We need a rodless air cylinder for a firm that rents out carton-handling machines. Their machines go to a new site every few weeks, get run flat out by people who didn't set them up, and come back full of carton dust. They'll take 1,200 a year. It's a 40 mm bore with a 23 inch stroke, on filtered air at 6 bar normally and 8.3 at most, proof tested at 12.4. At 6 bar it has to work against 70% of its theoretical thrust. The carriage carries up to 75 kg (750 N), centred, with no other guide. Top speed is 2 m/s with a light load; the full load only goes to 0.5 m/s. It must stop itself softly at both ends, with 75 kg from 0.5 m/s or 5 kg from 2 m/s. The site fitter sets that with a hand tool, and must not be able to take the adjuster out by mistake.

It has to go where their present units sit: no more than 1 m long, 75 mm wide and 95 mm high, hose fittings apart, and under 6 kg so one person can swap it. Air comes in from below through two 1/4-18 NPT ports to ASME B1.20.1. Each end bolts up by four M6 threads on a 47 mm square. Their load brackets straddle a 34 mm wide carriage, with bolts through two 7 mm cross holes, 102 mm apart and 7.5 mm below its top. Their switch brackets need 3 mm grooves, 34 mm apart, along the body.

This is a middle-priced product: it should last, but nobody pays extra for looks. Their yard must be able to change worn parts with hand tools. We turn, mill, grind, weld and assemble here, and have the usual suppliers for sheet metal, springs, forgings, plastics, castings, rubber, profiles, sintered parts and plating.

**Design reasoning**

## What the air and the load ask

The bore gives π × 40²/4 = 1,257 mm². Thrust is 754 N at 6 bar and 1,043 N at 8.3 bar. The working force is 0.7 × 754 = 528 N, which leaves 226 N for friction. With 750 N on plain bearings at a friction of 0.2, 150 N of that is gone, so the seals must stay light.

The load's bolts sit 43 mm above the bore's axis. Full thrust there pitches the carriage with 1,043 × 0.043 = 45 N·m. At the stops, 75 kg from 0.5 m/s brings 9.4 J, and 5 kg from 2 m/s brings 10 J.

## Getting the force out of the barrel

| Choice | Option | Verdict |
|---|---|---|
| Drive | Rod cylinder pushing a carriage | Extended, it is over 2 × 584 = 1,168 mm long; the limit is 1,000 |
| | Magnets through a closed tube | A jam at 8.3 bar uncouples the load unless they hold over 1,043 N; a round tube also gives no hold against roll |
| | **Slotted barrel, web through the slot** | Positive link, short; the slot must be sealed |
| Guide | Ball rail beside the barrel | A 34 mm block beside a 58 mm barrel makes 92 mm; the limit is 75 |
| | **Plain strips on the barrel's top** | No added width; limited in roll |
| Stop | Rubber alone | 9.4 J in 1.5 mm of squash means over 6,000 N |
| | **Air cushion, then rubber** | Spreads the stop over about 30 mm |

Length adds up to 584.2 stroke + 220 piston + 28 for spigots, flanges and bumpers + 52 for two caps = 884.2 mm.

## Closing a slot that a web runs through

Two steel bands, 0.2 mm thick, close the slot: one inside against air, one outside against dust. Magnet strips beside the slot hold both in place. Between the piston's two seals there is no pressure, so there the inner band dips 6 mm under the web and the outer one rises 5 mm over it.

The bend radius is 80 mm. Bending stress is 193,000 × 0.1/80 = 240 MPa, against about 550 that the strip should endure. The outer band then comes down in 39.7 mm, and only 41 mm lies between the yoke's end and the carriage's end.

The slot is 7 mm wide but narrows to 4.6 between two lips at the inner band's seat. With the lips' edges broken, the band spans about 5.0 mm: 0.75 × 0.83 × 5.0²/0.2² = 390 MPa at 8.3 bar and 580 at proof. Across the full 7 mm it would see 1,140 MPa at proof, beyond the yield of full-hard 301.

Bands that rub on aluminium would wear it, so they run on acetal guides and ramps. The inner band's lower edges are bevelled at 4 degrees, so that the piston seals can follow them.

## Piston, yoke and carriage

Each piston end bears directly on the yoke's face, so thrust doesn't pass through its pin. The yoke's web is 3 mm thick between the lips, with 0.8 mm clear each side. Over 88 mm of length it sees 1,043/(3 × 88) = 4 MPa in shear. Four M5 screws take the force on to the carriage, 261 N each.

Two plastic strips carry the load. Their flat soles are 3.5 × 167 mm, so 750 N gives 0.64 MPa. The piston floats on two open rings with 0.15 mm play all round, so that rings and strips don't fight over height.

## Stopping softly

A tube in each cap enters a one-way seal in the piston and traps the air behind it. That air leaves past a needle. At proof pressure the trapped air could absorb 1.24 × 1,140 mm² × 0.03 m = 42 J. The drive adds 754 × 0.03 = 23 J meanwhile, which leaves 19 J in the ideal case. Pressure won't stay at its peak, so I count on 12 J.

The needle has three turns. A threaded ring stops it from coming out. The ring's pitch is 0.5 mm against the needle's 0.8, so a needle forced outward jams on the ring and can't wind it out.

## Making 1,200 a year

| Piece | Material | Process and what it asks |
|---|---|---|
| Barrel | Aluminium 6063-T6 | Extruded closed, slotted, then bore, seat and top sized, since slotting lets the section move |
| Caps | Aluminium A380 | Die-cast; one casting with a needle boss on each side serves both hands |
| Yoke, carriage | Aluminium 6063-T6 | Extruded, sawn, milled to fit each other |
| Piston ends | Aluminium 6061-T6 | Turned, then milled for the band |
| Bands | Stainless 301, full hard | Slit strip with dressed edges, drilled; inner band bevelled |
| Band locks, clamps | Mild steel S235 | Laser-cut flat plates |
| Cap screws | Bolt steel 23MnB4 | Cold-headed, rolled, tapped, hardened |
| Needles | Brass C360 | Turned |
| Needle rings | Steel 11SMnPb30 | Turned, hexagon broached |
| Cushion tubes, band guides, ramps, rings, scrapers | Acetal | Injection-moulded, with draft |
| Bearing strips | Bearing plastic, to be chosen | Moulded or milled, as the plastic allows |
| Piston seals | Nitrile | Moulded |
| Bumpers; wipers | Nitrile; felt | Die-cut |

Bought: O-rings, cushion seals, ferrite strip, switch magnets, spring pins, screws, a regulator and a transit lid.

## Air lines and switches

Nothing electrical is built in, and no hose moves. Two hoses meet the caps from below, so the host needs room there. At 2 m/s, air passes the cushion tube's 7 mm mouth at 1,257 × 2/39 = 64 m/s. Each piston end holds a magnet for switches in the side grooves.

## Putting it together, and taking it apart

1. Press the magnet strips into the barrel.
2. Plug the band guides into the yoke, then pin on the fitted piston ends.
3. Thread the inner band through the piston and slide both into the barrel.
4. Fit the caps over the band's ends. Lock one end, draw the band taut by its hole and lock the other.
5. Thread the outer band through the yoke. Lower the carriage, with strips and scrapers, and screw it down.
6. Clamp the outer band, again drawn taut.

For new strips or wipers the yard takes off the load bracket, undoes four screws and lifts the carriage. Piston seals need the bands released and a cap off. All of it is hand-tool work.

## Against the brief

- **Stroke and bore:** met, 584.2 and 40 mm.
- **Envelope:** met, 884.2 long, 64.9 wide over the needle rings, 85 high, against 1,000, 75 and 95.
- **Mass under 6 kg:** estimated 5.2 kg; to be weighed.
- **Working force 528 N at 6 bar:** 754 N theoretical; seal friction to be tested.
- **750 N on the carriage:** missed until the strips' plastic is found. They see 0.64 MPa. Full thrust at the cross holes moves the load's centre by 45/750 = 0.06 m, which raises the pressure at one end to about 3 MPa. At 0.5 m/s even the evenly spread load gives 0.32 MPa·m/s, high for acetal. Dry acetal is good for about 0.1, so the strips must be of a bearing plastic that stands the uneven load and doesn't wear the anodised barrel; it costs more. Which one has to be worked out from its wear, and the barrel's, at 0.32 MPa·m/s and with 3 MPa at one end. Wear, and the barrel's sag between its ends, are to be tested.
- **2 m/s:** to be tested, light load only.
- **Soft stops:** 12 J estimated at 6 bar, against 10 J plus the moving parts' share; to be tested. At 8.3 bar the drive adds 31 J, which leaves 11 J even in the ideal case, too little for the brief's loads. So each cylinder comes with a regulator in its box, locked at 6 bar, for the host's line ahead of the valve (the buyer is still to be asked to fit it); its pressure drop eats into the 226 − 150 = 76 N left for the seals. A drop of 0.6 bar would take all of it, so the working force is to be tested behind the regulator. Anything heavier or faster needs the host's own absorbers.
- **Adjuster stays in:** met, by the ring: the needle's 7.9 mm collar can't pass its 6.1 mm hexagon.
- **8.3 and 12.4 bar:** the inner band's 580 MPa at proof is below full-hard 301's yield of about 965; the barrel's floor under the magnet strips, 1.66 mm thick at the edge of the band's seat, bends at 6 × 1.24 × 7.5²/2/1.66² = 76 MPa, against about 170; leakage and widening of the slot to be tested.
- **Ports, end threads, cross holes, switch grooves:** met: 1/4-18 NPT from below, M6 on a 47 mm square, 7 mm holes 102 apart and 7.5 down, 3 mm grooves 34 apart. Switching distance to be tested.
- **Carton dust:** outer band, scrapers and felt wipers; to be tested.
- **Service with hand tools:** met, with hex keys of 2 to 6 mm, a flat screwdriver, a pin punch and a hook; the cushion tube is barbed in, so a worn one is changed with its cap.
- **Life:** not shown; the buyer has to give the strokes per year, from which the wear of strips, rings, seals and bands is to be worked out, then tested.
- **Middle price:** not costed; to be worked out before release, with the new strips and the regulator.

Roll is the weak direction. The strips are 29 mm apart, so 750 N more than 14.5 mm off centre lifts one of them. I expect 4 to 6 N·m at most, and near that the outer band's edge may brush its tunnel. Off-centre loads need a rail on the machine. Tall ones lean at the stop: stopping 75 kg takes 9.4/0.03 = 313 N on average, and with the load's centre 200 mm above the bore's axis that makes 63 N·m, enough to tip 750 N over the strips' ends. The piston then holds the carriage down: its rear ring meets the bore after less than 0.2 mm of lift, 175 mm from the strips' front end. At twice that moment the ring bears (126 − 63)/0.175 = 360 N, and the strips' front ends 750 + 360 = 1,110 N; the wear of both is to be tested. The strips have no height adjustment: worn ones are replaced. Band tension, about 40 N, depends on the fitter's hand.

The model that follows still has acetal strips, and no regulator. We can't release the cylinder until the new strips and the regulator are in, and both are tested: acetal strips may wear out early, and without the regulator a load may hit the end hard.

design.py (build123d, millimetres) builds the pieces and their assembly, and ends with product, the parts list, where each made piece names the folder of its shop programs. Its other words: bodies: what moves as one, the first standing still; joins: how the copies of a body hold; joints: a tree, each at 0 in the pose drawn; holds_by: the pair that keeps a setting, or hand, or load; stops: copies that meet at the end of a range; order: each copy with the way it comes from, and how far; show: about six seconds of the product at work; prop: only held or worked on; bends: pressed aside as the other moves; in_place: wound, tied or threaded where it sits; carries: the load of its use; yearly: how many are made in a year; spec: the ratings, loads, sizes and flows of such a product; drives: what moves each axis; tools: tool points with their payload. Part 1 of 2:

FILE: design.py
"""Rodless air cylinder with a slotted barrel and two steel bands: bore 40, stroke 23 inches, 8.3 bar."""
import functools
import math

from build123d import *


# ---- Main sizes
BORE = 40
STROKE = 23 * 25.4
DEAD = 150  # end face to carriage centre at the end of the stroke
LENGTH = STROKE + 2 * DEAD
POSE = 269  # carriage centre from the middle of the barrel
BAR, MOST_BAR, PROOF_BAR = 6, 8.3, 12.4
AREA = math.pi * BORE**2 / 4
EDGE_R, LEAD = 0.5, 0.3  # broken edges, and the lead-in of small bores

# ---- Caps: x runs outward from the face on the barrel, z from the centre of the section
CAP, CAP_L, CAP_R, CAP_EDGE = 64, 26, 8, 0.6
CAP_DRAFT, CORE_DRAFT, CAP_STOCK = 1, 2, 0.5
CAP_WALL, CAP_FLOOR, POCKET_R, FLOOR_R = 3, 4.5, 1.6, 0.6  # the end face is cored out
CORNER_BOSS_D, CENTRE_BOSS_D, TOP_BLOCK = 16, 20, (21, 14.5)
PORT_RIB, NEEDLE_RIB, NEEDLE_BOSS, LOCK_RIB = 20, 7, (15, 15), 4
SPIGOT_L, SPIGOT_PLAY, SPIGOT_LEAD = 9, 0.1, 1
SPIGOT_NOTCH = (6, 1.2)  # one at each side lets the trapped air under the tube's flange to the bypass
SPIGOT_CORD, SPIGOT_GROOVE_W, SPIGOT_GROOVE_DEPTH, SPIGOT_GROOVE_X = 2.5, 3.3, 2, -4.6
MOAT_D, MOAT_FLOOR, DOME_D, DOME_TOP = 30.4, 7.5, 39, 10  # ring-shaped hollow in the spigot, and its back
RELIEFS, RELIEF_DEPTH = [((-25, 0), 5.5, 10), ((25, 0), 5.5, 10), ((0, -23.5), 13, 8)], 6.5  # cored under the ribs of needle and port
PORT_X, SPOT = 16, 31.4  # the port below and the needle in front lie in one plane; their spot faces
PORT_D, PORT_CORE, PORT_PITCH, PORT_TAPER, PORT_FLAT = 13.54, 11.44, 1.411, 1 / 16, 0.1  # 1/4-18 NPT to ASME B1.20.1: pitch diameter 12.49 at the face
PORT_TURNS, PORT_DRILL, PORT_MOUTH_D, PORT_LEAD = 9, 10.5, 15, (14, 1.3)  # a fitting is hand-tight 5.8 deep, and wrench-tight at 10
PORT_THREAD_L = PORT_TURNS * PORT_PITCH
DUCT_D, DUCT_END = 8, 21  # from the port to the cushion tube
BYPASS_D, BYPASS_Y = 3.5, -12

# ---- Barrel: 6063 extrusion
BARREL, BARREL_R = 58, 6
BARREL_L = LENGTH - 2 * CAP_L
TOP = BARREL / 2
BORE_Z, BORE_LEAD = 2.5, 0.8  # the bore lies toward the slot
SLOT = 7
THROAT_W, THROAT_H = 4.6, 2.5  # at the seat the slot narrows to two lips, which carry the inner band against the pressure
SEAT_W, SEAT_R = 15, 230  # the inner band's seat is 0.5 wider than the band at each side
SIZING_STOCK = 0.25  # bore, seat and top are brought to size after the slot is cut
GROOVE_W, GROOVE_DEPTH, GROOVE_Z = 3, 7, 17  # for the switches' brackets
RECESS_W, RECESS_DEPTH = 13, 0.5
MAGNET_STRIP, MAGNET_STRIP_Y = (3, 6), 8
MAGNET_GROOVE, BEAD_R, BEAD_GAP = (3.3, 6.1), 0.5, 2.6  # two beads bite into each strip

# ---- Cap screws: their tapped heads are the M6 mounting square
SCREW_SQUARE, SCREW_D, SCREW_L, SCREW_CORE = 47, 6, 22, 5
SCREW_HEAD_D, SCREW_HEAD_L, SCREW_KEY, SCREW_KEY_L = 10, 17, 6.1, 4
SCREW_BLANK, SCREW_NECK, MOUNT_THREAD_L, MOUNT_DRILL_L = 5.35, 1.5, 12, 14
SCREW_SEAT, SCREW_HOLE, SCREW_POCKET_D, BARREL_THREAD_L = 8.6, 6.6, 10.5, 16

# ---- Bands: slit strip with dressed edges, rolled full hard, which makes 301 magnetic
# On BAND_R they bend at 240 MPa, against about 550 that they endure. Each is drawn taut with about 40 N.
BAND_T, BAND_R = 0.2, 80
BAND_L = LENGTH - 1
DRAW_D, DRAW_X = 2.5, 22.5  # a hole at each end, beyond the lock, for the pin or hook that draws the band taut
INNER_W, INNER_DIP = 14, 6
BEVEL_ANGLE, BEVEL_EDGE = 4, 0.05  # so shallow that the seals follow it
OUTER_W = 18
OUTER_RISE = 5  # under the carriage
OUTER_HOLE = 8  # lets the band slide 2 each way round the clamp's screw
SEAT = math.sqrt((BORE / 2) ** 2 - (SEAT_W / 2) ** 2)  # over the bore's axis
UNDER = SEAT - BAND_T  # the inner band's underside
FLAT = BORE / 2 - SEAT  # what the seat takes off the round bore; the seals keep their full squeeze beside the band's edges
SPIGOT_FLAT = BORE / 2 - SPIGOT_PLAY - UNDER  # level with the T-slot's floor, so that the band's end meets no step
BED = TOP - BAND_T  # the outer band's underside

# ---- Band locks and clamps
CLAMP_W, CLAMP_T, CLAMP_X, CLAMP_HOLE, CLAMP_PLAY = 19, 3, 10.5, 4.5, 0.4
CLAMP_SCREW = (4, 10)
LOCK_L, LOCK_W, LOCK_T, LOCK_R, LOCK_PITCH = 2 * CLAMP_X, 13.8, 4, 1.5, 6  # it stops on the barrel's end
TEE_W, TEE_TOP, TEE_LEAD, SET_SCREW = INNER_W + 0.3, 26, (1, 0.5), (4, 5)  # the T-slot centres the band on its seat
DRAW_NOTCH = (6, 2)  # in the T-slot's floor, for the tip of the pin, which levers on the lock's end

# ---- Cushion tube and bumper
# Each cushion takes 12 J at 6 bar without passing the proof pressure: 75 kg from 0.5 m/s, or 5 kg from 2 m/s.
TUBE_D, TUBE_L, TUBE_BORE, TUBE_NOSE, TUBE_DRAFT = 12.2, 39.5, 8, 2.5, 0.5
TUBE_SEAT_D, TUBE_NECK_D, TUBE_PLAY, TUBE_LAND_L, TUBE_ROOT_L = 12.3, 11, 0.2, 3.5, 13.5
BARB_D, BARB_Z, BARB_SLIT, CATCH_D, CATCH_W = 11.8, 11, 1.6, 12.2, 3.5  # four fingers snap behind the seat's neck
FLANGE_D, FLANGE_T = 34, 2  # it lies on the spigot's boss and rim; the bumper on it sees 1.5 MPa at 8.3 bar
TUBE_O_RING, TUBE_GLAND_D, TUBE_GLAND_L = (12, 1.5), 14.5, 2
BUMPER_T, BUMPER_HOLE = 3, 11.6

# ---- Cushion needle: depths from its spot face
RING_D, RING_PROUD, RING_KEY, RING_MOUTH_D, RING_R, RING_SPOT_D = 13, 1.5, 6.1, 8.6, 0.8, 14
RING_M, RING_PITCH, RING_L, RING_RELIEF = 10, 0.5, 4, (9.3, 1.3)  # finer than the needle's thread, so that the needle jams on it and can't wind it out
RING_TAP_L, RING_SEAT_L = 4.8, 5.6
NEEDLE_TOP, NEEDLE_STUB_D, NEEDLE_SLOT = 1.5, 5.8, (1.5, 1.5)
NEEDLE_BORE, NEEDLE_BORE_L, NEEDLE_COLLAR_D, NEEDLE_COLLAR = 8, 12.5, 7.9, (5.6, 10.5)  # shut, the collar stays 0.7 inside the reamed length
NEEDLE_CORD, NEEDLE_GROOVE_D, NEEDLE_GROOVE = 1.5, 5.6, (7.3, 9.3)
NEEDLE_M, NEEDLE_PITCH, NEEDLE_CORE, NEEDLE_NECK_D, NEEDLE_THREAD, NEEDLE_TAP_L = 5, 0.8, 4.2, 3.8, (12, 17.3), 18.9
NEEDLE_STEM_D, NEEDLE_ANGLE, NEEDLE_TIP, NEEDLE_SEAT_D, NEEDLE_SEAT = 3.6, 30, 22, 3.2, 21.5
NEEDLE_SHUT, NEEDLE_OPEN = NEEDLE_PITCH, NEEDLE_COLLAR[0] - RING_L  # from the setting as drawn; three turns in all

# ---- Yoke: z from the bore's axis
YOKE_L, YOKE_W, YOKE_D, YOKE_BOTTOM, WEB = 88, 26, 38, -11, 5
YOKE_GAP = 0.8
WEB_NECK = THROAT_W - 2 * YOKE_GAP  # between the slot's lips; above them the web widens to the head
INNER_TUNNEL, OUTER_TUNNEL = (17.4, 3.2), (19, 5.5)
SOCKET_D, SOCKET_CORE, PIN_X = 14, 13.6, 8
PIN_D, PIN_L, PIN_WALL, PIN_LEAD, PIN_SLOT = 4, 24, 0.8, 0.75, 0.48  # ISO 8752
HEAD_W, FIT_STOCK = 24, 0.4  # the head and the carriage's channel are milled to fit
DECK = TOP - BORE_Z  # the barrel's top over the bore's axis

# ---- Band guide and band ramp: the bands run on acetal only
GUIDE_L, GUIDE_T, GUIDE_SPINE, GUIDE_DRAFT = 14, 3, (12, 3), 0.5
LINER_L, LINER_T, LINER_TIP, LINER_PLAY, BAND_PLAY = 8, 1.2, 0.8, 0.1, 0.05
RAMP_X, RAMP_W, RAMP_R, RAMP_FLOOR, RAMP_NOSE, RAMP_FIT = (22, 39.5), 12, 3.2, 13, 6, 0.1
RAMP_CORE, RAMP_WALL = (7, 8, 2.2), 2
RAMP_PLAY = 0.3  # under the seated band, so that a lifted piston bears on its ring and the ramp doesn't pinch the band
RAMP_GATE_FLAT = 0.7  # keeps the gate's vestige off the pocket's wall; the round corners locate the ramp

# ---- Piston end: x from its shoulder on the yoke
END_L = DEAD - CAP_L - SPIGOT_L - FLANGE_T - BUMPER_T - YOKE_L / 2
CHANNEL_W = 16  # its walls stay clear of the inner band's edges and seat when the piston rolls in its play
CHANNEL_PLAY, CHANNEL_STEP = 0.6, 0.2  # the inner band's channel starts just under the floor of the yoke's tunnel
PISTON_D, WAIST_D, WAIST_L, CONE_L, NOSE_D = 39, 32, 16, 34, 36
STUD_D, STUD_L = 13.95, 16
BEARING_X, BEARING_W, BEARING_ROOT, BEARING_FLAT = 41, 12, 36.8, 15.5
BEARING_D, BEARING_GAP, BEARING_PLAY, BEARING_DRAFT = 39.7, 16, 0.3, 0.5
BEARING_TOE_ROOM = 0.25  # the ring's two toes snap over the groove's flat with this to spare
SEAL_X, SEAL_GROOVE_W, SEAL_ROOT, SEAL_L, SEAL_SQUEEZE, SEAL_GRIP = 56, 6.5, 30, 6.1, 0.45, 0.4
POCKET_D, POCKET_L, MOUTH_D, MOUTH_L = 13, 39, 14, 3.5
VENT_W, VENT_DEPTH = 3, 2  # leads the air past the bumper to the whole face when the stroke starts
CUSHION_D, CUSHION_W, CUSHION_LIP_D = 18, 4.8, 11.1
MAGNET_D, MAGNET_T, MAGNET_FLOOR = 8, 3, 14.5

# ---- Carriage: z from the barrel's top
CARRIAGE_L, CARRIAGE_W, CARRIAGE_TOP, CARRIAGE_GAP, CARRIAGE_WALL = 170, 34, 24, 2.5, 3
CARRIAGE_PLAY, CARRIAGE_RECESS = 0.1, (17.5, 0.3)
WINDOW_L, WINDOW_R = 12, 1.5  # across the recess, in the middle
CROSS_Z, CROSS_D, CROSS_X = 16.5, 7, 51  # the load's bolts
FIX_X, FIX_SCREW, FIX_HOLE = 30, (5, 16), 5.3
GREASE_D, GREASE_X, PEG_D, PEG_X = 6, 61, 5, 80
# The strips stand on the barrel and the piston floats in its rings' play, 0.15 each way. They bear 750 N to 0.5 m/s, and less in proportion above.
STRIP_L, STRIP_W, STRIP_Y = 168.5, 4.6, 14.5
TONGUE, TONGUE_SLOT = (150, 2.3, 2.2), (151, 2.5, 2.5)  # the slot keeps the strip straight
STRIP_PEG, PEG_PRESS = (3, 5), 0.1  # pressed pegs keep strips and scrapers in the carriage
SCRAPER_T, SCRAPER_W, SCRAPER_H, SCRAPER_PLAY, ACETAL_DRAFT = 2.5, 32, 21, 0.3, 1
FOOT_L, FOOT_W, FOOT_T, FOOT_RAMP = 12, 23.6, 3.4, (7, 1.1)  # the ramp leaves a flat skid at each side of the band
POST_D, POST_CORE, POST_RIB = 7.4, 3.4, 1.6
WIPER, WIPER_X, WIPER_GRIP, WIPER_SQUEEZE = (3, 20, 3), 0.1, 0.2, 0.5  # oiled felt wipes the outer band and presses it home

# ---- The red lid that lies on the carriage in transit
LID_R, LID_H, LID_WALL, LID_TURN, LID_AT = 41, 9, 1.5, 24, (32, 1)
LID_EAR_R, LID_EARS = 9, [(-27, -21), (-27, 8), (26, -11), (26, 18)]

CORNERS = [(y * SCREW_SQUARE / 2, z * SCREW_SQUARE / 2) for y in (-1, 1) for z in (-1, 1)]
LOW, HIGH = (Align.CENTER, Align.MIN), (Align.CENTER, Align.MAX)


def tan(degrees):
    return math.tan(math.radians(degrees))


def turned(points, axis=Axis.Z):
    """A solid of revolution: points are (radius, z) about Z, or (x, radius) about X."""
    with BuildPart() as part:
        with BuildSketch(Plane.XZ):
            Polygon(*points, align=None)
        revolve(axis=axis)
    return part.part


def flattened(radius, flat=FLAT):
    """A circle that follows the bore and the inner band's seat at one distance."""
    with BuildSketch() as outline:
        Circle(radius)
        with Locations((0, radius - flat)):
            Rectangle(2 * radius, radius, align=LOW, mode=Mode.SUBTRACT)
    return outline.sketch


def flattened_solid(rows, z=0, flat=FLAT):
    """Runs along X through flattened circles (x, radius)."""
    with BuildPart() as part:
        for x, radius in rows:
            with BuildSketch(Plane.YZ.offset(x)):
                with Locations((0, z)):
                    add(flattened(radius, flat))
        loft(ruled=True)
    return part.part


def swing(rise):
    """Length of the two arcs that take a band up or down by rise."""
    return 2 * BAND_R * math.sin(math.acos(1 - abs(rise) / (2 * BAND_R)))


def band_path(rise):
    """A band's middle line: straight, and sprung by rise where the yoke passes."""
    run = swing(rise)
    left, right = POSE - YOKE_L / 2, POSE + YOKE_L / 2
    with BuildLine(Plane.XZ) as path:
        Line((-BAND_L / 2, 0), (left - run, 0))
        for start, middle, end in (((left - run, 0), (left - run / 2, rise / 2), (left, rise)), ((right, rise), (right + run / 2, rise / 2), (right + run, 0))):
            TangentArc(start, middle, tangent=(1, 0))
            TangentArc(end, middle, tangent=(-1, 0))
        Line((left, rise), (right, rise))
        Line((right + run, 0), (BAND_L / 2, 0))
    return path.wire()


# ---------------------------------------------------------------- The fixed parts


def bore_section():
    """40 H9 with the band's seat, about the bore's axis."""
    with BuildSketch() as bore:
        with BuildLine():
            ThreePointArc((-SEAT_W / 2, SEAT), (0, -BORE / 2), (SEAT_W / 2, SEAT))
            RadiusArc((-SEAT_W / 2, SEAT), (SEAT_W / 2, SEAT), SEAT_R)
        make_face()
    return bore.sketch


def slot_mouth():
    """Breaks the slot's edges on the seat."""
    with BuildSketch() as mouth:
        with Locations((0, SEAT - LEAD)):
            Trapezoid(THROAT_W + 4 * LEAD, 3 * LEAD, 45, align=LOW)
    return mouth.sketch


def barrel_section(stock=0):
    """With stock it is the extrusion: a closed hollow, to be slotted and sized."""
    with BuildSketch() as section:
        RectangleRounded(BARREL, BARREL, BARREL_R)
        for turn in (90, 180, 270):  # near side, underside, far side
            with BuildSketch(mode=Mode.PRIVATE) as side:
                with Locations((-GROOVE_Z, TOP), (GROOVE_Z, TOP)):
                    SlotOverall(2 * GROOVE_DEPTH, GROOVE_W, rotation=90)
                with Locations((0, TOP)):
                    Rectangle(RECESS_W, 2 * RECESS_DEPTH)
            add(side.sketch.rotate(Axis.Z, turn), mode=Mode.SUBTRACT)
        mouths = [v for v in section.vertices() if abs(max(abs(v.X), abs(v.Y)) - TOP) < 0.01 and abs(min(abs(v.X), abs(v.Y)) - GROOVE_Z) < GROOVE_W]
        fillet(mouths, EDGE_R)
        with Locations((0, BORE_Z)):
            add(offset(bore_section(), -stock, mode=Mode.PRIVATE) if stock else bore_section(), mode=Mode.SUBTRACT)
        if stock:
            with Locations((0, TOP)):
                Rectangle(BARREL - 2 * BARREL_R, stock, align=LOW)
        else:
            with Locations((0, BORE_Z)):
                Rectangle(THROAT_W, BARREL, align=LOW, mode=Mode.SUBTRACT)
                add(slot_mouth(), mode=Mode.SUBTRACT)
            with Locations((0, BORE_Z + SEAT + THROAT_H)):
                Rectangle(SLOT, BARREL, align=LOW, mode=Mode.SUBTRACT)
            with Locations((0, BED)):
                Rectangle(2 * MAGNET_STRIP_Y + MAGNET_GROOVE[0], 1, align=LOW, mode=Mode.SUBTRACT)
            chamfer([v for v in section.vertices() if abs(abs(v.X) - SLOT / 2) + abs(v.Y - BED) < 0.01], LEAD)
        with Locations((-MAGNET_STRIP_Y, BED - MAGNET_GROOVE[1] / 2), (MAGNET_STRIP_Y, BED - MAGNET_GROOVE[1] / 2)):
            Rectangle(*MAGNET_GROOVE, mode=Mode.SUBTRACT)
            Rectangle(*MAGNET_GROOVE, align=LOW, mode=Mode.SUBTRACT)
            with GridLocations(BEAD_GAP + 2 * BEAD_R, 0, 2, 1):
                Circle(BEAD_R)
        with Locations(*CORNERS):
            Circle(SCREW_CORE / 2, mode=Mode.SUBTRACT)
    return section.sketch


def make_barrel():
    with BuildPart() as barrel:
        with BuildSketch(Plane.YZ):
            add(barrel_section())
        extrude(amount=BARREL_L / 2, both=True)
        for end in (-1, 1):
            with BuildSketch(Plane.YZ.offset(end * BARREL_L / 2)):
                with Locations(*CORNERS):
                    Circle(SCREW_D / 2)
            extrude(amount=-end * BARREL_THREAD_L, mode=Mode.SUBTRACT)
            with Locations((end * BARREL_L / 2, 0, BORE_Z)):  # lead-in for the seals
                add(turned([(0, 0), (0, BORE / 2 + BORE_LEAD), (-end * (BORE / 2 + BORE_LEAD), 0)], Axis.X), mode=Mode.SUBTRACT)
    return barrel.part


def make_magnet_strip():
    with BuildPart() as strip:
        with BuildSketch(Plane.YZ):
            Rectangle(*MAGNET_STRIP, align=LOW)
        extrude(amount=BARREL_L / 2 - 0.5, both=True)
    return strip.part


def tee_slot(stock=0):
    """The way of both bands through a cap: the clamp's channel over the lock's T-slot."""
    floor = BORE_Z + UNDER + stock
    half = [(TEE_W / 2 - stock, floor), (TEE_W / 2 - stock, TEE_TOP - stock), (SLOT / 2 - stock, TEE_TOP - stock), (SLOT / 2 - stock, BED + stock),
            ((CLAMP_W + CLAMP_PLAY) / 2 - stock, BED + stock), ((CLAMP_W + CLAMP_PLAY) / 2 - stock, CAP / 2 + 3)]
    with BuildSketch() as slot:
        Polygon(*half, *[(-y, z) for y, z in half[::-1]], align=None)
    return slot.sketch


def cap_pockets():
    with BuildSketch() as pockets:
        inside = CAP - 2 * CAP_L * tan(CAP_DRAFT) - 2 * CAP_WALL
        Rectangle(inside, inside)
        with Locations(*CORNERS):
            Circle(CORNER_BOSS_D / 2, mode=Mode.SUBTRACT)
        with Locations((0, CAP / 2)):
            Rectangle(*TOP_BLOCK, align=HIGH, mode=Mode.SUBTRACT)
        Rectangle(LOCK_RIB, CAP, align=LOW, mode=Mode.SUBTRACT)  # props the floor under the set screws
        with Locations((0, BORE_Z - 1)):
            Rectangle(PORT_RIB, CAP, align=HIGH, mode=Mode.SUBTRACT)
            Circle(PORT_RIB / 2, mode=Mode.SUBTRACT)
        Rectangle(CAP, NEEDLE_RIB, mode=Mode.SUBTRACT)
        with GridLocations(CAP, 0, 2, 1):
            Rectangle(2 * NEEDLE_BOSS[1], NEEDLE_BOSS[0], mode=Mode.SUBTRACT)
        fillet([v for v in pockets.vertices() if abs(v.Y - BORE_Z + 1) > 0.01], POCKET_R)
    return pockets.sketch


PORT_FACE = Plane((PORT_X, 0, -SPOT), x_dir=(1, 0, 0), z_dir=(0, 0, -1))
NEEDLE_FACE = Plane((PORT_X, -SPOT, 0), x_dir=(1, 0, 0), z_dir=(0, -1, 0))
FAR_FACE = Plane((PORT_X, SPOT, 0), x_dir=(1, 0, 0), z_dir=(0, 1, 0))


@functools.cache
def cap_side_cores():
    """What the die's slides form: the lead of the port, and that of a needle on each side. The far one stays blind."""
    port, gland, pin = PORT_DRILL / 2 - 0.3, NEEDLE_BORE / 2 - 0.25, NEEDLE_CORE / 2 - 0.2
    step, deep = NEEDLE_BORE_L - 0.5, SPOT - 2.5
    needle = turned([(0, 1), (gland, 1), (gland - 0.65, -step), (pin, -step), (pin - 0.45, 1 - NEEDLE_SEAT), (0, 1 - NEEDLE_SEAT)])
    return [PORT_FACE * turned([(0, 1), (port, 1), (port - deep * tan(CORE_DRAFT), -deep), (0, -deep)]), NEEDLE_FACE * needle, FAR_FACE * needle]


@functools.cache
def cap_casting():
    """One casting for both caps, with a needle's boss on each side and stock on the faces that are machined."""
    boss_face = -SPIGOT_L - CAP_STOCK
    with BuildPart() as cast:
        with BuildSketch(Plane.YZ.offset(-CAP_STOCK)):
            RectangleRounded(CAP, CAP, CAP_R)
        extrude(amount=CAP_L + CAP_STOCK, taper=CAP_DRAFT)
        fillet(cast.faces().sort_by(Axis.X)[-1].edges(), 0.8)
        add(flattened_solid([(boss_face, BORE / 2 + 0.3), (-CAP_STOCK, BORE / 2 + 0.6)], BORE_Z, SPIGOT_FLAT))
        for face in cap_pockets().faces():
            with BuildPart(mode=Mode.SUBTRACT) as pocket:
                with BuildSketch(Plane.YZ.offset(CAP_L)):
                    add(face)
                extrude(amount=CAP_FLOOR - CAP_L, taper=CORE_DRAFT)
                fillet(pocket.faces().sort_by(Axis.X)[0].edges(), FLOOR_R)
        add(flattened_solid([(CAP_FLOOR - 1, DOME_D / 2 + 0.4), (DOME_TOP, DOME_D / 2)], BORE_Z))
        for place, width, height in RELIEFS:
            with BuildPart(mode=Mode.SUBTRACT) as relief:
                with BuildSketch(Plane.YZ.offset(-CAP_STOCK)):
                    with Locations(place):
                        RectangleRounded(width, height, POCKET_R)
                extrude(amount=RELIEF_DEPTH + CAP_STOCK, taper=CORE_DRAFT + 2)
                fillet(relief.faces().sort_by(Axis.X)[-1].edges(), FLOOR_R)
        with BuildSketch(Plane.YZ.offset(CAP_L)):
            add(tee_slot(0.3))
        extrude(amount=-CAP_L - CAP_STOCK, taper=CORE_DRAFT, mode=Mode.SUBTRACT)
        pocket_l = CAP_L - SCREW_SEAT
        corner = turned([(-CAP_STOCK, 0), (-CAP_STOCK, SCREW_HOLE / 2 - 0.8), (SCREW_SEAT, SCREW_HOLE / 2 - 0.3), (SCREW_SEAT, SCREW_POCKET_D / 2),
                         (CAP_L, SCREW_POCKET_D / 2 + pocket_l * tan(CORE_DRAFT + 0.3)), (CAP_L, 0)], Axis.X)
        with Locations(*[(0, y, z) for y, z in CORNERS]):
            add(corner, mode=Mode.SUBTRACT)
        lean = (MOAT_FLOOR - boss_face) * tan(CORE_DRAFT + 0.5)
        add(flattened_solid([(boss_face, MOAT_D / 2), (MOAT_FLOOR, MOAT_D / 2 - lean)], BORE_Z), mode=Mode.SUBTRACT)
        with Locations((0, 0, BORE_Z)):
            add(turned([(boss_face, 0), (boss_face, CENTRE_BOSS_D / 2 - lean), (MOAT_FLOOR, CENTRE_BOSS_D / 2), (MOAT_FLOOR, 0)], Axis.X))
            seat_end = boss_face + TUBE_ROOT_L
            add(turned([(boss_face, 0), (boss_face, TUBE_NECK_D / 2 - 0.2), (seat_end, TUBE_NECK_D / 2 - 0.8), (seat_end, DUCT_D / 2 - 0.3),
                        (DUCT_END - 0.5, DUCT_D / 2 - 1.1), (DUCT_END - 0.5, 0)], Axis.X), mode=Mode.SUBTRACT)
        fillet(cast.edges().filter_by(Plane.YZ).filter_by_position(Axis.X, MOAT_FLOOR - 0.01, MOAT_FLOOR + 0.01), FLOOR_R)
        add(cap_side_cores(), mode=Mode.SUBTRACT)
    return cast.part


def drill_point(diameter, angle=140):
    return diameter / 2 / tan(angle / 2)


@functools.cache
def machined_cap():
    """The right cap, all but its port's thread."""
    spigot, boss_face = BORE / 2 - SPIGOT_PLAY, -SPIGOT_L
    with BuildPart() as cap:
        add(cap_casting())
        # Face on the barrel, spigot and its groove
        with BuildPart(mode=Mode.SUBTRACT):
            with Locations((-SPIGOT_L, 0, 0)):
                Box(2 * SPIGOT_L, 2 * CAP, 2 * CAP)
            add(flattened_solid([(-SPIGOT_L, spigot - SPIGOT_LEAD), (-SPIGOT_L + SPIGOT_LEAD, spigot), (0, spigot)], BORE_Z, SPIGOT_FLAT), mode=Mode.SUBTRACT)
        with BuildPart(mode=Mode.SUBTRACT):  # the edge toward the barrel is broken
            Box(CAP_EDGE, 2 * CAP, 2 * CAP, align=(Align.MIN, Align.CENTER, Align.CENTER))
            with BuildSketch(Plane.YZ):
                RectangleRounded(CAP - 2 * CAP_EDGE, CAP - 2 * CAP_EDGE, CAP_R - CAP_EDGE)
            with BuildSketch(Plane.YZ.offset(CAP_EDGE)):
                RectangleRounded(CAP, CAP, CAP_R)
            loft(mode=Mode.SUBTRACT)
        with BuildSketch(Plane.YZ.offset(SPIGOT_GROOVE_X)):
            with Locations((0, BORE_Z)):
                Circle(BORE / 2 + 1)
                add(flattened(BORE / 2 - SPIGOT_GROOVE_DEPTH), mode=Mode.SUBTRACT)
        extrude(amount=SPIGOT_GROOVE_W / 2, both=True, mode=Mode.SUBTRACT)
        # Seat of the cushion tube, and the duct behind it
        neck, catch = boss_face + TUBE_LAND_L + 0.5, boss_face + BARB_Z - TUBE_PLAY
        with Locations((0, 0, BORE_Z)):
            add(turned([(boss_face, 0), (boss_face, TUBE_GLAND_D / 2 + LEAD), (boss_face + LEAD, TUBE_GLAND_D / 2),
                        (boss_face + TUBE_GLAND_L, TUBE_GLAND_D / 2), (boss_face + TUBE_GLAND_L, TUBE_SEAT_D / 2), (neck, TUBE_SEAT_D / 2),
                        (neck, TUBE_NECK_D / 2), (catch, TUBE_NECK_D / 2), (catch, CATCH_D / 2), (catch + CATCH_W, CATCH_D / 2),
                        (catch + CATCH_W, DUCT_D / 2), (DUCT_END, DUCT_D / 2), (DUCT_END, 0)], Axis.X), mode=Mode.SUBTRACT)
        with Locations(*[(boss_face, side * (MOAT_D + BORE) / 4, BORE_Z) for side in (-1, 1)]):
            Box(2 * SPIGOT_NOTCH[1], (BORE - MOAT_D) / 2 + 3, SPIGOT_NOTCH[0], mode=Mode.SUBTRACT)
        with BuildSketch(Plane.YZ):
            with Locations((BYPASS_Y, 0)):
                Circle(BYPASS_D / 2)
        extrude(amount=PORT_X, mode=Mode.SUBTRACT)
        with BuildSketch(Plane.YZ):
            with Locations(*CORNERS):
                Circle(SCREW_HOLE / 2)
        extrude(amount=SCREW_SEAT, mode=Mode.SUBTRACT)
        # Way of the bands, its lead-in, and the notch under the draw hole
        with BuildSketch(Plane.YZ):
            add(tee_slot())
        extrude(amount=CAP_L, mode=Mode.SUBTRACT)
        floor, flare = BORE_Z + UNDER, TEE_W / 2 + TEE_LEAD[1]
        with BuildSketch(Plane.XY.offset(floor)):
            Polygon((0, -flare), (TEE_LEAD[0], -TEE_W / 2), (TEE_LEAD[0], TEE_W / 2), (0, flare), align=None)
        extrude(amount=TEE_TOP - floor, mode=Mode.SUBTRACT)
        with BuildSketch(Plane.XY.offset(floor)):
            with Locations((CAP_L, 0)):
                SlotCenterToCenter(2 * (CAP_L - DRAW_X), DRAW_NOTCH[0])
        extrude(amount=-DRAW_NOTCH[1], mode=Mode.SUBTRACT)
        # Port, bored to the taper of its thread's crests
        deep, (mouth, lead) = SPOT + BORE_Z, PORT_LEAD
        with Locations(PORT_FACE):
            add(turned([(0, 1), (PORT_MOUTH_D / 2, 1), (PORT_MOUTH_D / 2, 0), (mouth / 2, 0), ((PORT_CORE - lead * PORT_TAPER) / 2, -lead),
                        (PORT_DRILL / 2, (PORT_DRILL - PORT_CORE) / PORT_TAPER), (PORT_DRILL / 2, -deep), (0, -deep - drill_point(PORT_DRILL))]), mode=Mode.SUBTRACT)
        # Needle's bore, thread and seat
        with Locations(NEEDLE_FACE):
            add(turned([(0, 1), (RING_SPOT_D / 2, 1), (RING_SPOT_D / 2, 0), (RING_M / 2 + LEAD, 0), (RING_M / 2, -LEAD), (RING_M / 2, -RING_TAP_L),
                        ((RING_M - RING_PITCH) / 2, -RING_TAP_L), ((RING_M - RING_PITCH) / 2, -RING_SEAT_L), (NEEDLE_BORE / 2 + LEAD, -RING_SEAT_L),
                        (NEEDLE_BORE / 2, -RING_SEAT_L - LEAD), (NEEDLE_BORE / 2, -NEEDLE_BORE_L), (NEEDLE_M / 2, -NEEDLE_BORE_L), (NEEDLE_M / 2, -NEEDLE_TAP_L),
                        (NEEDLE_CORE / 2, -NEEDLE_TAP_L), (NEEDLE_CORE / 2, -NEEDLE_SEAT), (NEEDLE_SEAT_D / 2, -NEEDLE_SEAT), (NEEDLE_SEAT_D / 2, -SPOT), (0, -SPOT)]),
                mode=Mode.SUBTRACT)
    return cap.part


@functools.cache
def port_thread():
    """The right-hand groove of the taper thread, turn by turn from its inner end."""
    high, turns = (PORT_D - PORT_CORE) / 2 + 0.05, []
    for k in range(PORT_TURNS, 0, -1):
        z = -k * PORT_PITCH
        root, half = (PORT_D + z * PORT_TAPER) / 2, PORT_FLAT / 2 + high * tan(30)
        with BuildPart() as turn:
            with BuildSketch(Plane.XZ):
                Polygon((root, z - PORT_FLAT / 2), (root, z + PORT_FLAT / 2), (root - high, z + half), (root - high, z - half), align=None)
            with BuildLine():
                Helix(PORT_PITCH, PORT_PITCH, root, (0, 0, z), cone_angle=math.degrees(math.atan(PORT_TAPER / 2)))
            sweep(is_frenet=True)
        turns.append(PORT_FACE * turn.part)
    return turns


def make_right_cap():
    with BuildPart() as cap:
        add(machined_cap())
        for turn in port_thread():
            add(turn, mode=Mode.SUBTRACT)
    return cap.part


def make_left_cap():
    with BuildPart() as cap:
        add(machined_cap())
        mirror(about=Plane.XZ, mode=Mode.REPLACE)
        for turn in port_thread():
            add(turn, mode=Mode.SUBTRACT)
    return cap.part


def make_cap_screw():
    head, shank, floor = SCREW_HEAD_D / 2, SCREW_D / 2, SCREW_HEAD_L - MOUNT_DRILL_L
    with BuildPart() as screw:
        add(turned([(0, -SCREW_L), (shank - 0.6, -SCREW_L), (shank, -SCREW_L + 0.6), (shank, -SCREW_NECK), (SCREW_BLANK / 2, -SCREW_NECK), (SCREW_BLANK / 2, 0),
                    (head, 0), (head, SCREW_HEAD_L - 0.4), (head - 0.4, SCREW_HEAD_L),
                    (shank, SCREW_HEAD_L), (shank, SCREW_HEAD_L - MOUNT_THREAD_L), (SCREW_CORE / 2, SCREW_HEAD_L - MOUNT_THREAD_L), (SCREW_CORE / 2, floor),
                    (0, floor - drill_point(SCREW_CORE, 118))]))
        with BuildSketch(Plane.XY.offset(SCREW_HEAD_L)):
            RegularPolygon(SCREW_KEY / 2, 6, major_radius=False)
        extrude(amount=-SCREW_KEY_L, mode=Mode.SUBTRACT)
    return screw.part


def make_cushion_tube():
    land, neck, barb, nose = (TUBE_SEAT_D - TUBE_PLAY) / 2, (TUBE_NECK_D - TUBE_PLAY) / 2, BARB_D / 2, FLANGE_T + TUBE_L
    tip, slit_l = TUBE_D / 2 - (TUBE_L - TUBE_NOSE) * tan(TUBE_DRAFT), TUBE_ROOT_L - TUBE_LAND_L
    with BuildPart() as tube:
        add(turned([(TUBE_BORE / 2, -TUBE_ROOT_L), (neck - 0.3, -TUBE_ROOT_L), (barb - 0.05, -BARB_Z - 0.5), (barb, -BARB_Z), (neck, -BARB_Z), (neck, -TUBE_LAND_L),
                    (land - 0.04, -TUBE_LAND_L), (land, 0), (FLANGE_D / 2, 0), (FLANGE_D / 2 - 0.05, FLANGE_T), (TUBE_D / 2, FLANGE_T), (tip, nose - TUBE_NOSE),
                    (tip - TUBE_NOSE * tan(20), nose), (TUBE_BORE / 2 - (nose + TUBE_ROOT_L) * tan(TUBE_DRAFT), nose)]))
        for plane in (Plane.XZ, Plane.YZ):
            with BuildSketch(plane):
                with Locations((0, -TUBE_ROOT_L)):
                    Trapezoid(BARB_SLIT, slit_l, 90 - TUBE_DRAFT, align=LOW)
            extrude(amount=BARB_D, both=True, mode=Mode.SUBTRACT)
    return tube.part


def make_bumper():
    with BuildPart() as bumper:
        with BuildSketch():
            Circle(FLANGE_D / 2)
            Circle(BUMPER_HOLE / 2, mode=Mode.SUBTRACT)
        extrude(amount=BUMPER_T)
    return bumper.part


def needle_cone():
    """Depth at which the needle's cone starts, and the radius of its tip."""
    start = NEEDLE_SEAT - NEEDLE_SHUT - (NEEDLE_STEM_D - NEEDLE_SEAT_D) / 2 / tan(NEEDLE_ANGLE)
    return start, NEEDLE_STEM_D / 2 - (NEEDLE_TIP - start) * tan(NEEDLE_ANGLE)


def make_needle():
    cone, tip = needle_cone()
    stub, collar, groove, neck, thread, stem = (d / 2 for d in (NEEDLE_STUB_D, NEEDLE_COLLAR_D, NEEDLE_GROOVE_D, NEEDLE_NECK_D, NEEDLE_M, NEEDLE_STEM_D))
    rows = [(0, NEEDLE_TOP), (stub, NEEDLE_TOP), (stub, NEEDLE_COLLAR[0]), (collar, NEEDLE_COLLAR[0]), (collar, NEEDLE_GROOVE[0]), (groove, NEEDLE_GROOVE[0]),
            (groove, NEEDLE_GROOVE[1]), (collar, NEEDLE_GROOVE[1]), (collar, NEEDLE_COLLAR[1] - 0.3), (collar - 0.3, NEEDLE_COLLAR[1]), (neck, NEEDLE_COLLAR[1]),
            (neck, NEEDLE_THREAD[0]), (thread, NEEDLE_THREAD[0]), (thread, NEEDLE_THREAD[1] - 0.5), (thread - 0.5, NEEDLE_THREAD[1]), (stem, NEEDLE_THREAD[1]),
            (stem, cone), (tip, NEEDLE_TIP), (0, NEEDLE_TIP)]
    with BuildPart() as needle:
        add(turned([(r, -depth) for r, depth in rows]))
        with Locations((0, 0, -NEEDLE_TOP)):
            Box(NEEDLE_COLLAR_D, NEEDLE_SLOT[0], 2 * NEEDLE_SLOT[1], mode=Mode.SUBTRACT)
    return needle.part


def make_needle_ring():
    thread, relief, rim, key, mouth = RING_M / 2, RING_RELIEF[0] / 2, RING_D / 2, RING_KEY / 2, RING_MOUTH_D / 2
    with BuildPart() as ring:
        add(turned([(key, -RING_L), (thread - LEAD, -RING_L), (thread, LEAD - RING_L), (thread, -RING_RELIEF[1]), (relief, -RING_RELIEF[1]), (relief, 0),
                    (rim, 0), (rim, RING_PROUD), (mouth, RING_PROUD), (key, RING_PROUD + key - mouth)]))
        fillet(ring.faces().sort_by(Axis.Z)[-1].outer_wire().edges(), RING_R)
        with BuildSketch():
            RegularPolygon(key, 6, major_radius=False)
        extrude(amount=RING_L, both=True, mode=Mode.SUBTRACT)
    return ring.part


INNER_HOLES = [(end * (BARREL_L / 2 + DRAW_X), DRAW_D) for end in (-1, 1)]
OUTER_HOLES = INNER_HOLES + [(end * (BARREL_L / 2 + CLAMP_X), OUTER_HOLE) for end in (-1, 1)]


def make_inner_band():
    half, bevel = INNER_W / 2, (BAND_T - BEVEL_EDGE) / tan(BEVEL_ANGLE)
    side = [(half - bevel, -BAND_T / 2), (half, BAND_T / 2 - BEVEL_EDGE), (half, BAND_T / 2)]
    with BuildPart() as band:
        with BuildSketch(Plane.YZ.offset(-BAND_L / 2)):
            Polygon(*side, *[(-y, z) for y, z in side[::-1]], align=None)
        sweep(path=band_path(-INNER_DIP))
        for x, d in INNER_HOLES:
            with Locations((x, 0, 0)):
                Hole(d / 2, BAND_T)
    return band.part


def make_outer_band():
    with BuildPart() as band:
        with BuildSketch(Plane.YZ.offset(-BAND_L / 2)):
            Rectangle(OUTER_W, BAND_T)
        sweep(path=band_path(OUTER_RISE))
        for x, d in OUTER_HOLES:
            with Locations((x, 0, 0)):
                Hole(d / 2, BAND_T)
    return band.part


def make_band_lock():
    with BuildPart() as lock:
        with BuildSketch():
            RectangleRounded(LOCK_L, LOCK_W, LOCK_R)
            with GridLocations(LOCK_PITCH, 0, 3, 1):
                Circle(SET_SCREW[0] / 2, mode=Mode.SUBTRACT)
        extrude(amount=LOCK_T)
    return lock.part


def sunk_head(d):
    """Diameter of an ISO 10642 head."""
    return 2.24 * d


def make_band_clamp():
    with BuildPart() as clamp:
        with BuildSketch():
            with Locations((CAP_L / 2, 0)):
                RectangleRounded(CAP_L, CLAMP_W, EDGE_R)
        extrude(amount=CLAMP_T)
        with Locations((CLAMP_X, 0, CLAMP_T)):
            CounterSinkHole(CLAMP_HOLE / 2, sunk_head(CLAMP_SCREW[0]) / 2, counter_sink_angle=90)
    return clamp.part


# ---------------------------------------------------------------- The moving parts

SHOE = SEAT - INNER_DIP + BAND_PLAY  # where the guides hold the inner band down
SADDLE = BED - BORE_Z + OUTER_RISE - BAND_PLAY  # and the outer band up
INNER_ROOF, OUTER_FLOOR = SHOE + LINER_T + LINER_PLAY / 2, SADDLE - LINER_T
INNER_FLOOR = INNER_ROOF - INNER_TUNNEL[1]
HEAD_TOP = DECK + CARRIAGE_TOP - CARRIAGE_WALL


def yoke_section(stock=0):
    with BuildSketch() as section:
        Circle(YOKE_D / 2)
        with Locations((0, YOKE_BOTTOM)):
            Rectangle(YOKE_W, SEAT - YOKE_GAP - YOKE_BOTTOM, align=LOW, mode=Mode.INTERSECT)
        flank = [(WEB_NECK / 2, 0), (WEB_NECK / 2, SEAT + THROAT_H), (WEB / 2, DECK + YOKE_GAP)]
        Polygon(*flank, *[(-y, z) for y, z in flank[::-1]], align=None)
        with Locations((0, HEAD_TOP + stock)):
            Rectangle(HEAD_W + 2 * stock, HEAD_TOP + stock - DECK - YOKE_GAP, align=HIGH)
        fillet(section.vertices().group_by(Axis.Y)[0], 2 * EDGE_R)
        chamfer(section.vertices().group_by(Axis.Y)[-1], EDGE_R)  # leads the carriage on
        fillet([v for v in section.vertices() if abs(v.X) < WEB / 2 + 0.01], EDGE_R)
        with Locations((0, INNER_ROOF)):
            RectangleRounded(*INNER_TUNNEL, 0.4, align=HIGH, mode=Mode.SUBTRACT)
        with Locations((0, OUTER_FLOOR)):
            RectangleRounded(*OUTER_TUNNEL, 0.4, align=LOW, mode=Mode.SUBTRACT)
        Circle(SOCKET_CORE / 2, mode=Mode.SUBTRACT)
    return section.sketch


def make_yoke():
    socket = SOCKET_D / 2
    with BuildPart() as yoke:
        with BuildSketch(Plane.YZ):
            add(yoke_section())
        extrude(amount=YOKE_L / 2, both=True)
        mouth = [(YOKE_L / 2, 0), (YOKE_L / 2, socket + EDGE_R), (YOKE_L / 2 - EDGE_R, socket)]
        add(turned([*mouth, *[(-x, r) for x, r in mouth[::-1]]], Axis.X), mode=Mode.SUBTRACT)
        with BuildSketch(Plane.XZ):
            with GridLocations(YOKE_L - 2 * PIN_X, 0, 2, 1):
                Circle(PIN_D / 2)
            with Locations((-FIX_X, DECK + CROSS_Z), (FIX_X, DECK + CROSS_Z)):
                Circle(FIX_SCREW[0] / 2)
        extrude(amount=YOKE_W, both=True, mode=Mode.SUBTRACT)
    return yoke.part


def make_band_guide():
    """x runs outward from the yoke's end. The liner plugs the inner tunnel, where the piston end's shoulder shuts it in."""
    width, height = INNER_TUNNEL[0] - LINER_PLAY, INNER_TUNNEL[1] - LINER_PLAY
    with BuildPart() as guide:
        with BuildSketch(Plane.YZ):
            with Locations((0, SHOE)):
                Rectangle(INNER_W, GUIDE_T, align=LOW)
            with Locations((0, SADDLE)):
                Rectangle(OUTER_W, GUIDE_T, align=HIGH)
        extrude(amount=GUIDE_L, taper=GUIDE_DRAFT)
        with BuildSketch(Plane.YZ):
            with Locations((0, (SHOE + SADDLE) / 2)):
                Rectangle(GUIDE_SPINE[1], SADDLE - SHOE - GUIDE_T)
        extrude(amount=GUIDE_SPINE[0], taper=GUIDE_DRAFT)
        for level, way in ((SHOE, 1), (SADDLE, -1)):  # shoe and saddle follow the bands' arcs
            with BuildSketch(Plane.XZ):
                with Locations((GUIDE_L / 2, level)):
                    Rectangle(GUIDE_L, 2 * GUIDE_T)
                with Locations((0, level + way * BAND_R)):
                    Circle(BAND_R, mode=Mode.SUBTRACT)
            extrude(amount=OUTER_W, both=True, mode=Mode.SUBTRACT)
        with BuildPart():
            with BuildSketch(Plane.YZ):
                with Locations((0, SHOE + LINER_T)):
                    RectangleRounded(width, height, EDGE_R, align=HIGH)
            extrude(amount=-LINER_L, taper=GUIDE_DRAFT)
            for x, gap, roof in ((0, TEE_W, SHOE), (-LINER_L, width - 2 * LINER_TIP - LINER_PLAY, SHOE + LINER_T - LINER_TIP - LINER_PLAY)):  # a funnel for threading
                with BuildSketch(Plane.YZ.offset(x)):
                    with Locations((0, roof)):
                        Rectangle(gap, height, align=HIGH)
            loft(mode=Mode.SUBTRACT)
    return guide.part


def channel_points():
    """Foot, turning point and crest of the inner band's channel in a piston end."""
    run, foot, crest = swing(INNER_DIP), INNER_FLOOR - CHANNEL_STEP, UNDER - CHANNEL_PLAY
    return (0, foot), (run / 2, (foot + crest) / 2), (run, crest)


def make_band_ramp():
    """In the piston end's coordinates. Its back lifts the inner band to its seat, and its nose starts under the channel's floor."""
    start, end = RAMP_X[0] + RAMP_FIT / 2, RAMP_X[1] - RAMP_FIT / 2
    run, crest = swing(INNER_DIP), UNDER - RAMP_PLAY
    knee = (start + RAMP_NOSE, crest - BAND_R + math.sqrt(BAND_R**2 - (run - start - RAMP_NOSE) ** 2))
    nose, heel = (start, channel_points()[1][1]), end - RAMP_GATE_FLAT
    with BuildPart() as ramp:
        with BuildSketch(Plane.XY.offset(RAMP_FLOOR)):
            with Locations(((start + end) / 2, 0)):
                RectangleRounded(end - start, RAMP_W - RAMP_FIT, RAMP_R)
            with Locations((heel, 0)):
                Rectangle(RAMP_R, RAMP_W, align=(Align.MIN, Align.CENTER), mode=Mode.SUBTRACT)
        extrude(amount=SEAT - RAMP_FLOOR, taper=ACETAL_DRAFT)
        with BuildSketch(Plane.XZ):
            with BuildLine():
                TangentArc((run, crest), knee, tangent=(-1, 0))
                Polyline(knee, nose, (start, BORE), (run, BORE), (run, crest))
            make_face()
        extrude(amount=RAMP_W, both=True, mode=Mode.SUBTRACT)
        for depth in (0, RAMP_CORE[2]):
            lean = depth * tan(ACETAL_DRAFT)
            with BuildSketch(Plane.XY.offset(RAMP_FLOOR + depth)):
                with Locations((heel - RAMP_WALL - RAMP_CORE[0] / 2, 0)):
                    RectangleRounded(RAMP_CORE[0] - 2 * lean, RAMP_CORE[1] - 2 * lean, RAMP_R / 2 - lean)
        loft(ruled=True, mode=Mode.SUBTRACT)
    return ramp.part


def piston_profile():
    """(x, radius) from the stud to the nose."""
    stud, waist, land, nose = STUD_D / 2, WAIST_D / 2, PISTON_D / 2, NOSE_D / 2
    return [(-STUD_L, stud - 1), (-STUD_L + 1, stud), (0, stud), (0, waist), (WAIST_L, waist), (CONE_L, land), (BEARING_X, land), (BEARING_X, BEARING_ROOT / 2),
            (BEARING_X + BEARING_W, BEARING_ROOT / 2), (BEARING_X + BEARING_W, land), (SEAL_X, land), (SEAL_X, SEAL_ROOT / 2), (SEAL_X + SEAL_GROOVE_W, SEAL_ROOT / 2),
            (SEAL_X + SEAL_GROOVE_W, nose), (END_L - 1, nose), (END_L, nose - 1)]


def make_piston_end():
    foot, middle, crest = channel_points()
    groove, floor = END_L - MOUTH_L - CUSHION_W, END_L - POCKET_L
    pocket = [(END_L, MOUTH_D / 2 + EDGE_R), (END_L - EDGE_R, MOUTH_D / 2), (END_L - MOUTH_L, MOUTH_D / 2), (END_L - MOUTH_L, CUSHION_D / 2), (groove, CUSHION_D / 2),
              (groove, POCKET_D / 2), (floor, POCKET_D / 2), (floor - drill_point(POCKET_D), 0)]
    with BuildPart() as end:
        add(turned([(-STUD_L, 0), *piston_profile(), *pocket], Axis.X))
        with BuildSketch(Plane.XZ):
            with BuildLine():
                TangentArc(foot, middle, tangent=(1, 0))
                TangentArc(crest, middle, tangent=(-1, 0))
                Polyline(crest, (END_L, crest[1]), (END_L, BORE), (0, BORE), foot)
            make_face()
        extrude(amount=CHANNEL_W / 2, both=True, mode=Mode.SUBTRACT)
        with BuildSketch(Plane.XY.offset(RAMP_FLOOR)):
            with Locations((sum(RAMP_X) / 2, 0)):
                RectangleRounded(RAMP_X[1] - RAMP_X[0], RAMP_W, RAMP_R)
        extrude(amount=BORE / 2, mode=Mode.SUBTRACT)
        with BuildSketch(Plane.XZ):
            with Locations((BEARING_X + BEARING_W / 2, BEARING_FLAT)):  # keeps the ring's gap under the band
                Rectangle(BEARING_W, BORE / 2, align=LOW)
            with Locations((SEAL_X + SEAL_GROOVE_W / 2, SEAL_ROOT / 2 - FLAT)):  # evens out the seal's squeeze
                Rectangle(SEAL_GROOVE_W, BORE / 2, align=LOW)
            with Locations((-PIN_X, 0)):
                Circle(PIN_D / 2)
        extrude(amount=BORE / 2, both=True, mode=Mode.SUBTRACT)
        with BuildSketch(Plane.XZ.offset(MAGNET_FLOOR)):
            with Locations((BEARING_X + BEARING_W / 2, 0)):
                Circle(MAGNET_D / 2 + 0.05)
        extrude(amount=BORE / 2, mode=Mode.SUBTRACT)
        with Locations((END_L, 0, 0)):
            Box(2 * VENT_DEPTH, VENT_W, BORE, mode=Mode.SUBTRACT)
    return end.part


def make_bearing_ring():
    half = (BEARING_W - BEARING_PLAY) / 2
    lean, outer, inner, toe = half * tan(BEARING_DRAFT), BEARING_D / 2, BEARING_ROOT / 2, BEARING_FLAT + BEARING_TOE_ROOM
    with BuildPart() as ring:
        add(turned([(-half, 0), (-half, outer - lean), (0, outer), (half, outer - lean), (half, 0)], Axis.X))
        with BuildPart(mode=Mode.SUBTRACT):
            add(turned([(-half, 0), (-half, inner + lean), (0, inner), (half, inner + lean), (half, 0)], Axis.X))
            with BuildSketch(Plane.XZ):
                Polygon((-half, toe + lean), (0, toe), (half, toe + lean), (half, BORE), (-half, BORE), align=None)
            extrude(amount=BORE, both=True, mode=Mode.SUBTRACT)
        with BuildSketch():
            gap = BEARING_GAP / 2
            Polygon((-half, -gap - lean), (0, -gap), (half, -gap - lean), (half, gap + lean), (0, gap), (-half, gap + lean), align=None)
        extrude(amount=BORE, mode=Mode.SUBTRACT)
    return ring.part


def make_piston_seal():
    bore, root, waist = BORE / 2, SEAL_ROOT / 2, SEAL_L / 2
    middle, lip = (bore + root) / 2, 0.9
    with BuildPart() as seal:
        add(flattened_solid([(0, bore - 0.7), (waist, bore - 0.6), (SEAL_L, bore + SEAL_SQUEEZE)]))
        add(flattened_solid([(waist, middle + 0.3), (SEAL_L, bore + SEAL_SQUEEZE - lip)]), mode=Mode.SUBTRACT)
        add(flattened_solid([(waist, middle - 0.3), (SEAL_L, root - SEAL_GRIP + lip + 0.3)]))
        add(flattened_solid([(0, root - SEAL_GRIP + 0.1), (SEAL_L, root - SEAL_GRIP - 0.1)]), mode=Mode.SUBTRACT)
    return seal.part

def carriage_section(stock=0):
    with BuildSketch() as section:
        with Locations((0, CARRIAGE_TOP)):
            Rectangle(CARRIAGE_W, CARRIAGE_TOP - CARRIAGE_GAP + stock, align=HIGH)
            fillet(section.vertices().group_by(Axis.Y)[-1], EDGE_R)
            Rectangle(*CARRIAGE_RECESS, align=HIGH, mode=Mode.SUBTRACT)
        Rectangle(HEAD_W + CARRIAGE_PLAY - 2 * stock, CARRIAGE_TOP - CARRIAGE_WALL - stock, align=LOW, mode=Mode.SUBTRACT)
    return section.sketch


def make_carriage():
    with BuildPart() as carriage:
        with BuildSketch(Plane.YZ):
            add(carriage_section())
        extrude(amount=CARRIAGE_L / 2, both=True)
        leg = (CARRIAGE_W - HEAD_W) / 2 + 1
        for side in (-1, 1):
            with Locations(Plane((0, side * CARRIAGE_W / 2, CROSS_Z), x_dir=(1, 0, 0), z_dir=(0, side, 0))):
                with GridLocations(2 * CROSS_X, 0, 2, 1):
                    CounterSinkHole(CROSS_D / 2, CROSS_D / 2 + 0.3, leg, 90)
                with GridLocations(2 * FIX_X, 0, 2, 1):
                    CounterSinkHole(FIX_HOLE / 2, sunk_head(FIX_SCREW[0]) / 2, leg, 90)
        with Locations((0, 0, CARRIAGE_TOP)):
            for d, x in ((GREASE_D, GREASE_X), (PEG_D, PEG_X)):
                with GridLocations(2 * x, 0, 2, 1):
                    Hole(d / 2, 2 * CARRIAGE_WALL)
        with BuildSketch(Plane.XY.offset(CARRIAGE_TOP)):
            RectangleRounded(WINDOW_L, CARRIAGE_RECESS[0], WINDOW_R)
        extrude(amount=-CARRIAGE_WALL, mode=Mode.SUBTRACT)
        with BuildSketch(Plane.XY.offset(CARRIAGE_GAP)):
            with GridLocations(0, 2 * STRIP_Y, 1, 2):
                SlotOverall(*TONGUE_SLOT[:2])
        extrude(amount=TONGUE_SLOT[2], mode=Mode.SUBTRACT)
        peg, deep = STRIP_PEG[0] / 2, STRIP_PEG[1] + 1.5
        with Locations((0, -STRIP_Y, CARRIAGE_GAP), (0, STRIP_Y, CARRIAGE_GAP)):
            add(turned([(0, 0), (peg + LEAD, 0), (peg, LEAD), (peg, deep), (0, deep + drill_point(2 * peg))]), mode=Mode.SUBTRACT)
    return carriage.part


def make_bearing_strip():
    with BuildPart() as strip:
        with BuildSketch():
            RectangleRounded(STRIP_L, STRIP_W, 2 * EDGE_R)
        extrude(amount=-CARRIAGE_GAP, taper=ACETAL_DRAFT)
        fillet(strip.faces().sort_by(Axis.Z)[0].edges(), EDGE_R)
        with BuildSketch():
            SlotOverall(*TONGUE[:2])
        extrude(amount=TONGUE[2], taper=ACETAL_DRAFT)
        peg, high = (STRIP_PEG[0] + PEG_PRESS) / 2, STRIP_PEG[1]
        add(turned([(0, 0), (peg, 0), (peg, high - EDGE_R), (peg - LEAD, high), (0, high)]))
    return strip.part


def make_scraper():
    """x runs outward from the carriage's end, z up from the scraper's sole."""
    post_x, shoulder = PEG_X - CARRIAGE_L / 2, CARRIAGE_TOP - CARRIAGE_WALL - SCRAPER_PLAY
    top, peg = shoulder + CARRIAGE_WALL - CARRIAGE_RECESS[1], (PEG_D + PEG_PRESS) / 2
    with BuildPart() as scraper:
        with BuildSketch():
            with Locations((SCRAPER_T / 2, 0)):
                RectangleRounded(SCRAPER_T, SCRAPER_W, 0.8)
        extrude(amount=SCRAPER_H, taper=ACETAL_DRAFT)
        with BuildSketch():
            with Locations((1 - FOOT_L / 2, 0)):
                RectangleRounded(FOOT_L + 2, FOOT_W, 0.8)
        extrude(amount=FOOT_T, taper=ACETAL_DRAFT)
        with BuildSketch():
            with Locations((post_x / 2 + 0.5, 0)):
                Rectangle(1 - post_x, POST_RIB + SCRAPER_H * tan(ACETAL_DRAFT))
        extrude(amount=SCRAPER_H - 2, taper=ACETAL_DRAFT)
        with Locations((post_x, 0, 0)):
            add(turned([(0, 0), (POST_D / 2, 0), (POST_D / 2 - shoulder * tan(ACETAL_DRAFT), shoulder), (peg, shoulder), (peg, top - 0.4), (peg - 0.3, top), (0, top)]))
            add(turned([(0, 0), (POST_CORE / 2, 0), (POST_CORE / 2 - top * tan(ACETAL_DRAFT), top - 1.5), (0, top - 1.5)]), mode=Mode.SUBTRACT)
        with BuildSketch(Plane.XZ):  # the sole lays the outer band down
            Polygon((-FOOT_L, 0), (FOOT_RAMP[0] - FOOT_L, 0), (-FOOT_L, FOOT_RAMP[1]), align=None)
        extrude(amount=OUTER_TUNNEL[0] / 2, both=True, mode=Mode.SUBTRACT)
        with BuildSketch():
            with Locations((WIPER_X, 0)):
                Rectangle(WIPER[0] - WIPER_GRIP, WIPER[1] - WIPER_GRIP)
        extrude(amount=WIPER[2] - WIPER_SQUEEZE - SCRAPER_PLAY, taper=ACETAL_DRAFT, mode=Mode.SUBTRACT)
    return scraper.part


def make_wiper():
    with BuildPart() as wiper:
        with BuildSketch():
            RectangleRounded(*WIPER[:2], EDGE_R)
        extrude(amount=WIPER[2])
    return wiper.part


# ---------------------------------------------------------------- Bought parts


def make_sunk_screw(d, length):
    """ISO 10642."""
    head = sunk_head(d) / 2
    with BuildPart() as screw:
        add(turned([(0, 0), (head, 0), (d / 2, d / 2 - head), (d / 2, 0.1 * d - length), (0.4 * d, -length), (0, -length)]))
        with BuildSketch():
            RegularPolygon((d + 1) / 4, 6, major_radius=False)
        extrude(amount=-0.44 * d, mode=Mode.SUBTRACT)
    return screw.part


def make_set_screw():
    """ISO 4026."""
    d, length = SET_SCREW
    with BuildPart() as screw:
        add(turned([(0, 0), (d / 2, 0), (d / 2, 0.48 - length), (d / 2 - 0.48, -length), (0, -length)]))
        with BuildSketch():
            RegularPolygon(d / 4, 6, major_radius=False)
        extrude(amount=-1.95, mode=Mode.SUBTRACT)
    return screw.part


def make_spring_pin():
    with BuildPart() as pin:
        with Locations((0, 0, -PIN_L / 2)):
            Cylinder(PIN_D / 2, PIN_L)
            chamfer(pin.edges().filter_by(GeomType.CIRCLE), PIN_LEAD, PIN_WALL / 2)
            Cylinder(PIN_D / 2 - PIN_WALL, PIN_L, mode=Mode.SUBTRACT)
        with Locations((0, -PIN_D / 2, -PIN_L / 2)):
            Box(PIN_SLOT, PIN_D, PIN_L, mode=Mode.SUBTRACT)
    return pin.part


def make_o_ring(bore, cord):
    with BuildPart() as ring:
        Torus((bore + cord) / 2, cord / 2)
    return ring.part


def make_spigot_o_ring():
    """As fitted: it follows the flat under the inner band."""
    middle = BORE / 2 - SPIGOT_GROOVE_DEPTH / 2
    with BuildSketch() as line:
        add(flattened(middle))
        fillet(line.vertices().group_by(Axis.Y)[-1], 4)
    with BuildPart() as ring:
        with BuildSketch(Plane.YZ):
            with Locations((-middle, 0)):
                Circle(SPIGOT_CORD / 2)
        sweep(path=line.wire())
    return ring.part


def make_cushion_seal():
    outer, lip, high = CUSHION_D / 2, CUSHION_LIP_D / 2, CUSHION_W - 0.1
    with BuildPart() as seal:
        add(turned([(lip + 1, 0), (outer + 0.25, 0), (outer + 0.35, high), (outer - 1.2, high), (outer - 1.3, 1.8), (lip + 1.6, 1.8), (lip + 0.7, 4), (lip, 3.8)]))
    return seal.part


def make_switch_magnet():
    with BuildPart() as magnet:
        Cylinder(MAGNET_D / 2, MAGNET_T, align=(Align.CENTER, Align.CENTER, Align.MIN))
        chamfer(magnet.edges().filter_by(GeomType.CIRCLE), 0.15)
    return magnet.part


def make_transit_lid():
    with BuildPart() as lid:
        with BuildSketch() as outline:
            RegularPolygon(LID_R, 6, rotation=LID_TURN)
            fillet(outline.vertices(), LID_EAR_R)
            with Locations(*LID_EARS):
                Circle(LID_EAR_R)
        extrude(amount=LID_H)
        with BuildSketch():
            RegularPolygon(LID_R - 2 * LID_WALL, 6, rotation=LID_TURN)
        extrude(amount=LID_H - LID_WALL, mode=Mode.SUBTRACT)
    return lid.part


# ---------------------------------------------------------------- Assembly

MID_Z = CAP / 2  # the caps stand on the floor
AXIS_Z = MID_Z + BORE_Z
DECK_Z = MID_Z + TOP

if __name__ == "__main__":
    caps = [Location((BARREL_L / 2, 0, MID_Z)), Location((-BARREL_L / 2, 0, MID_Z), (0, 0, 180))]
    outward = Location((0, 0, 0), (0, 90, 0))
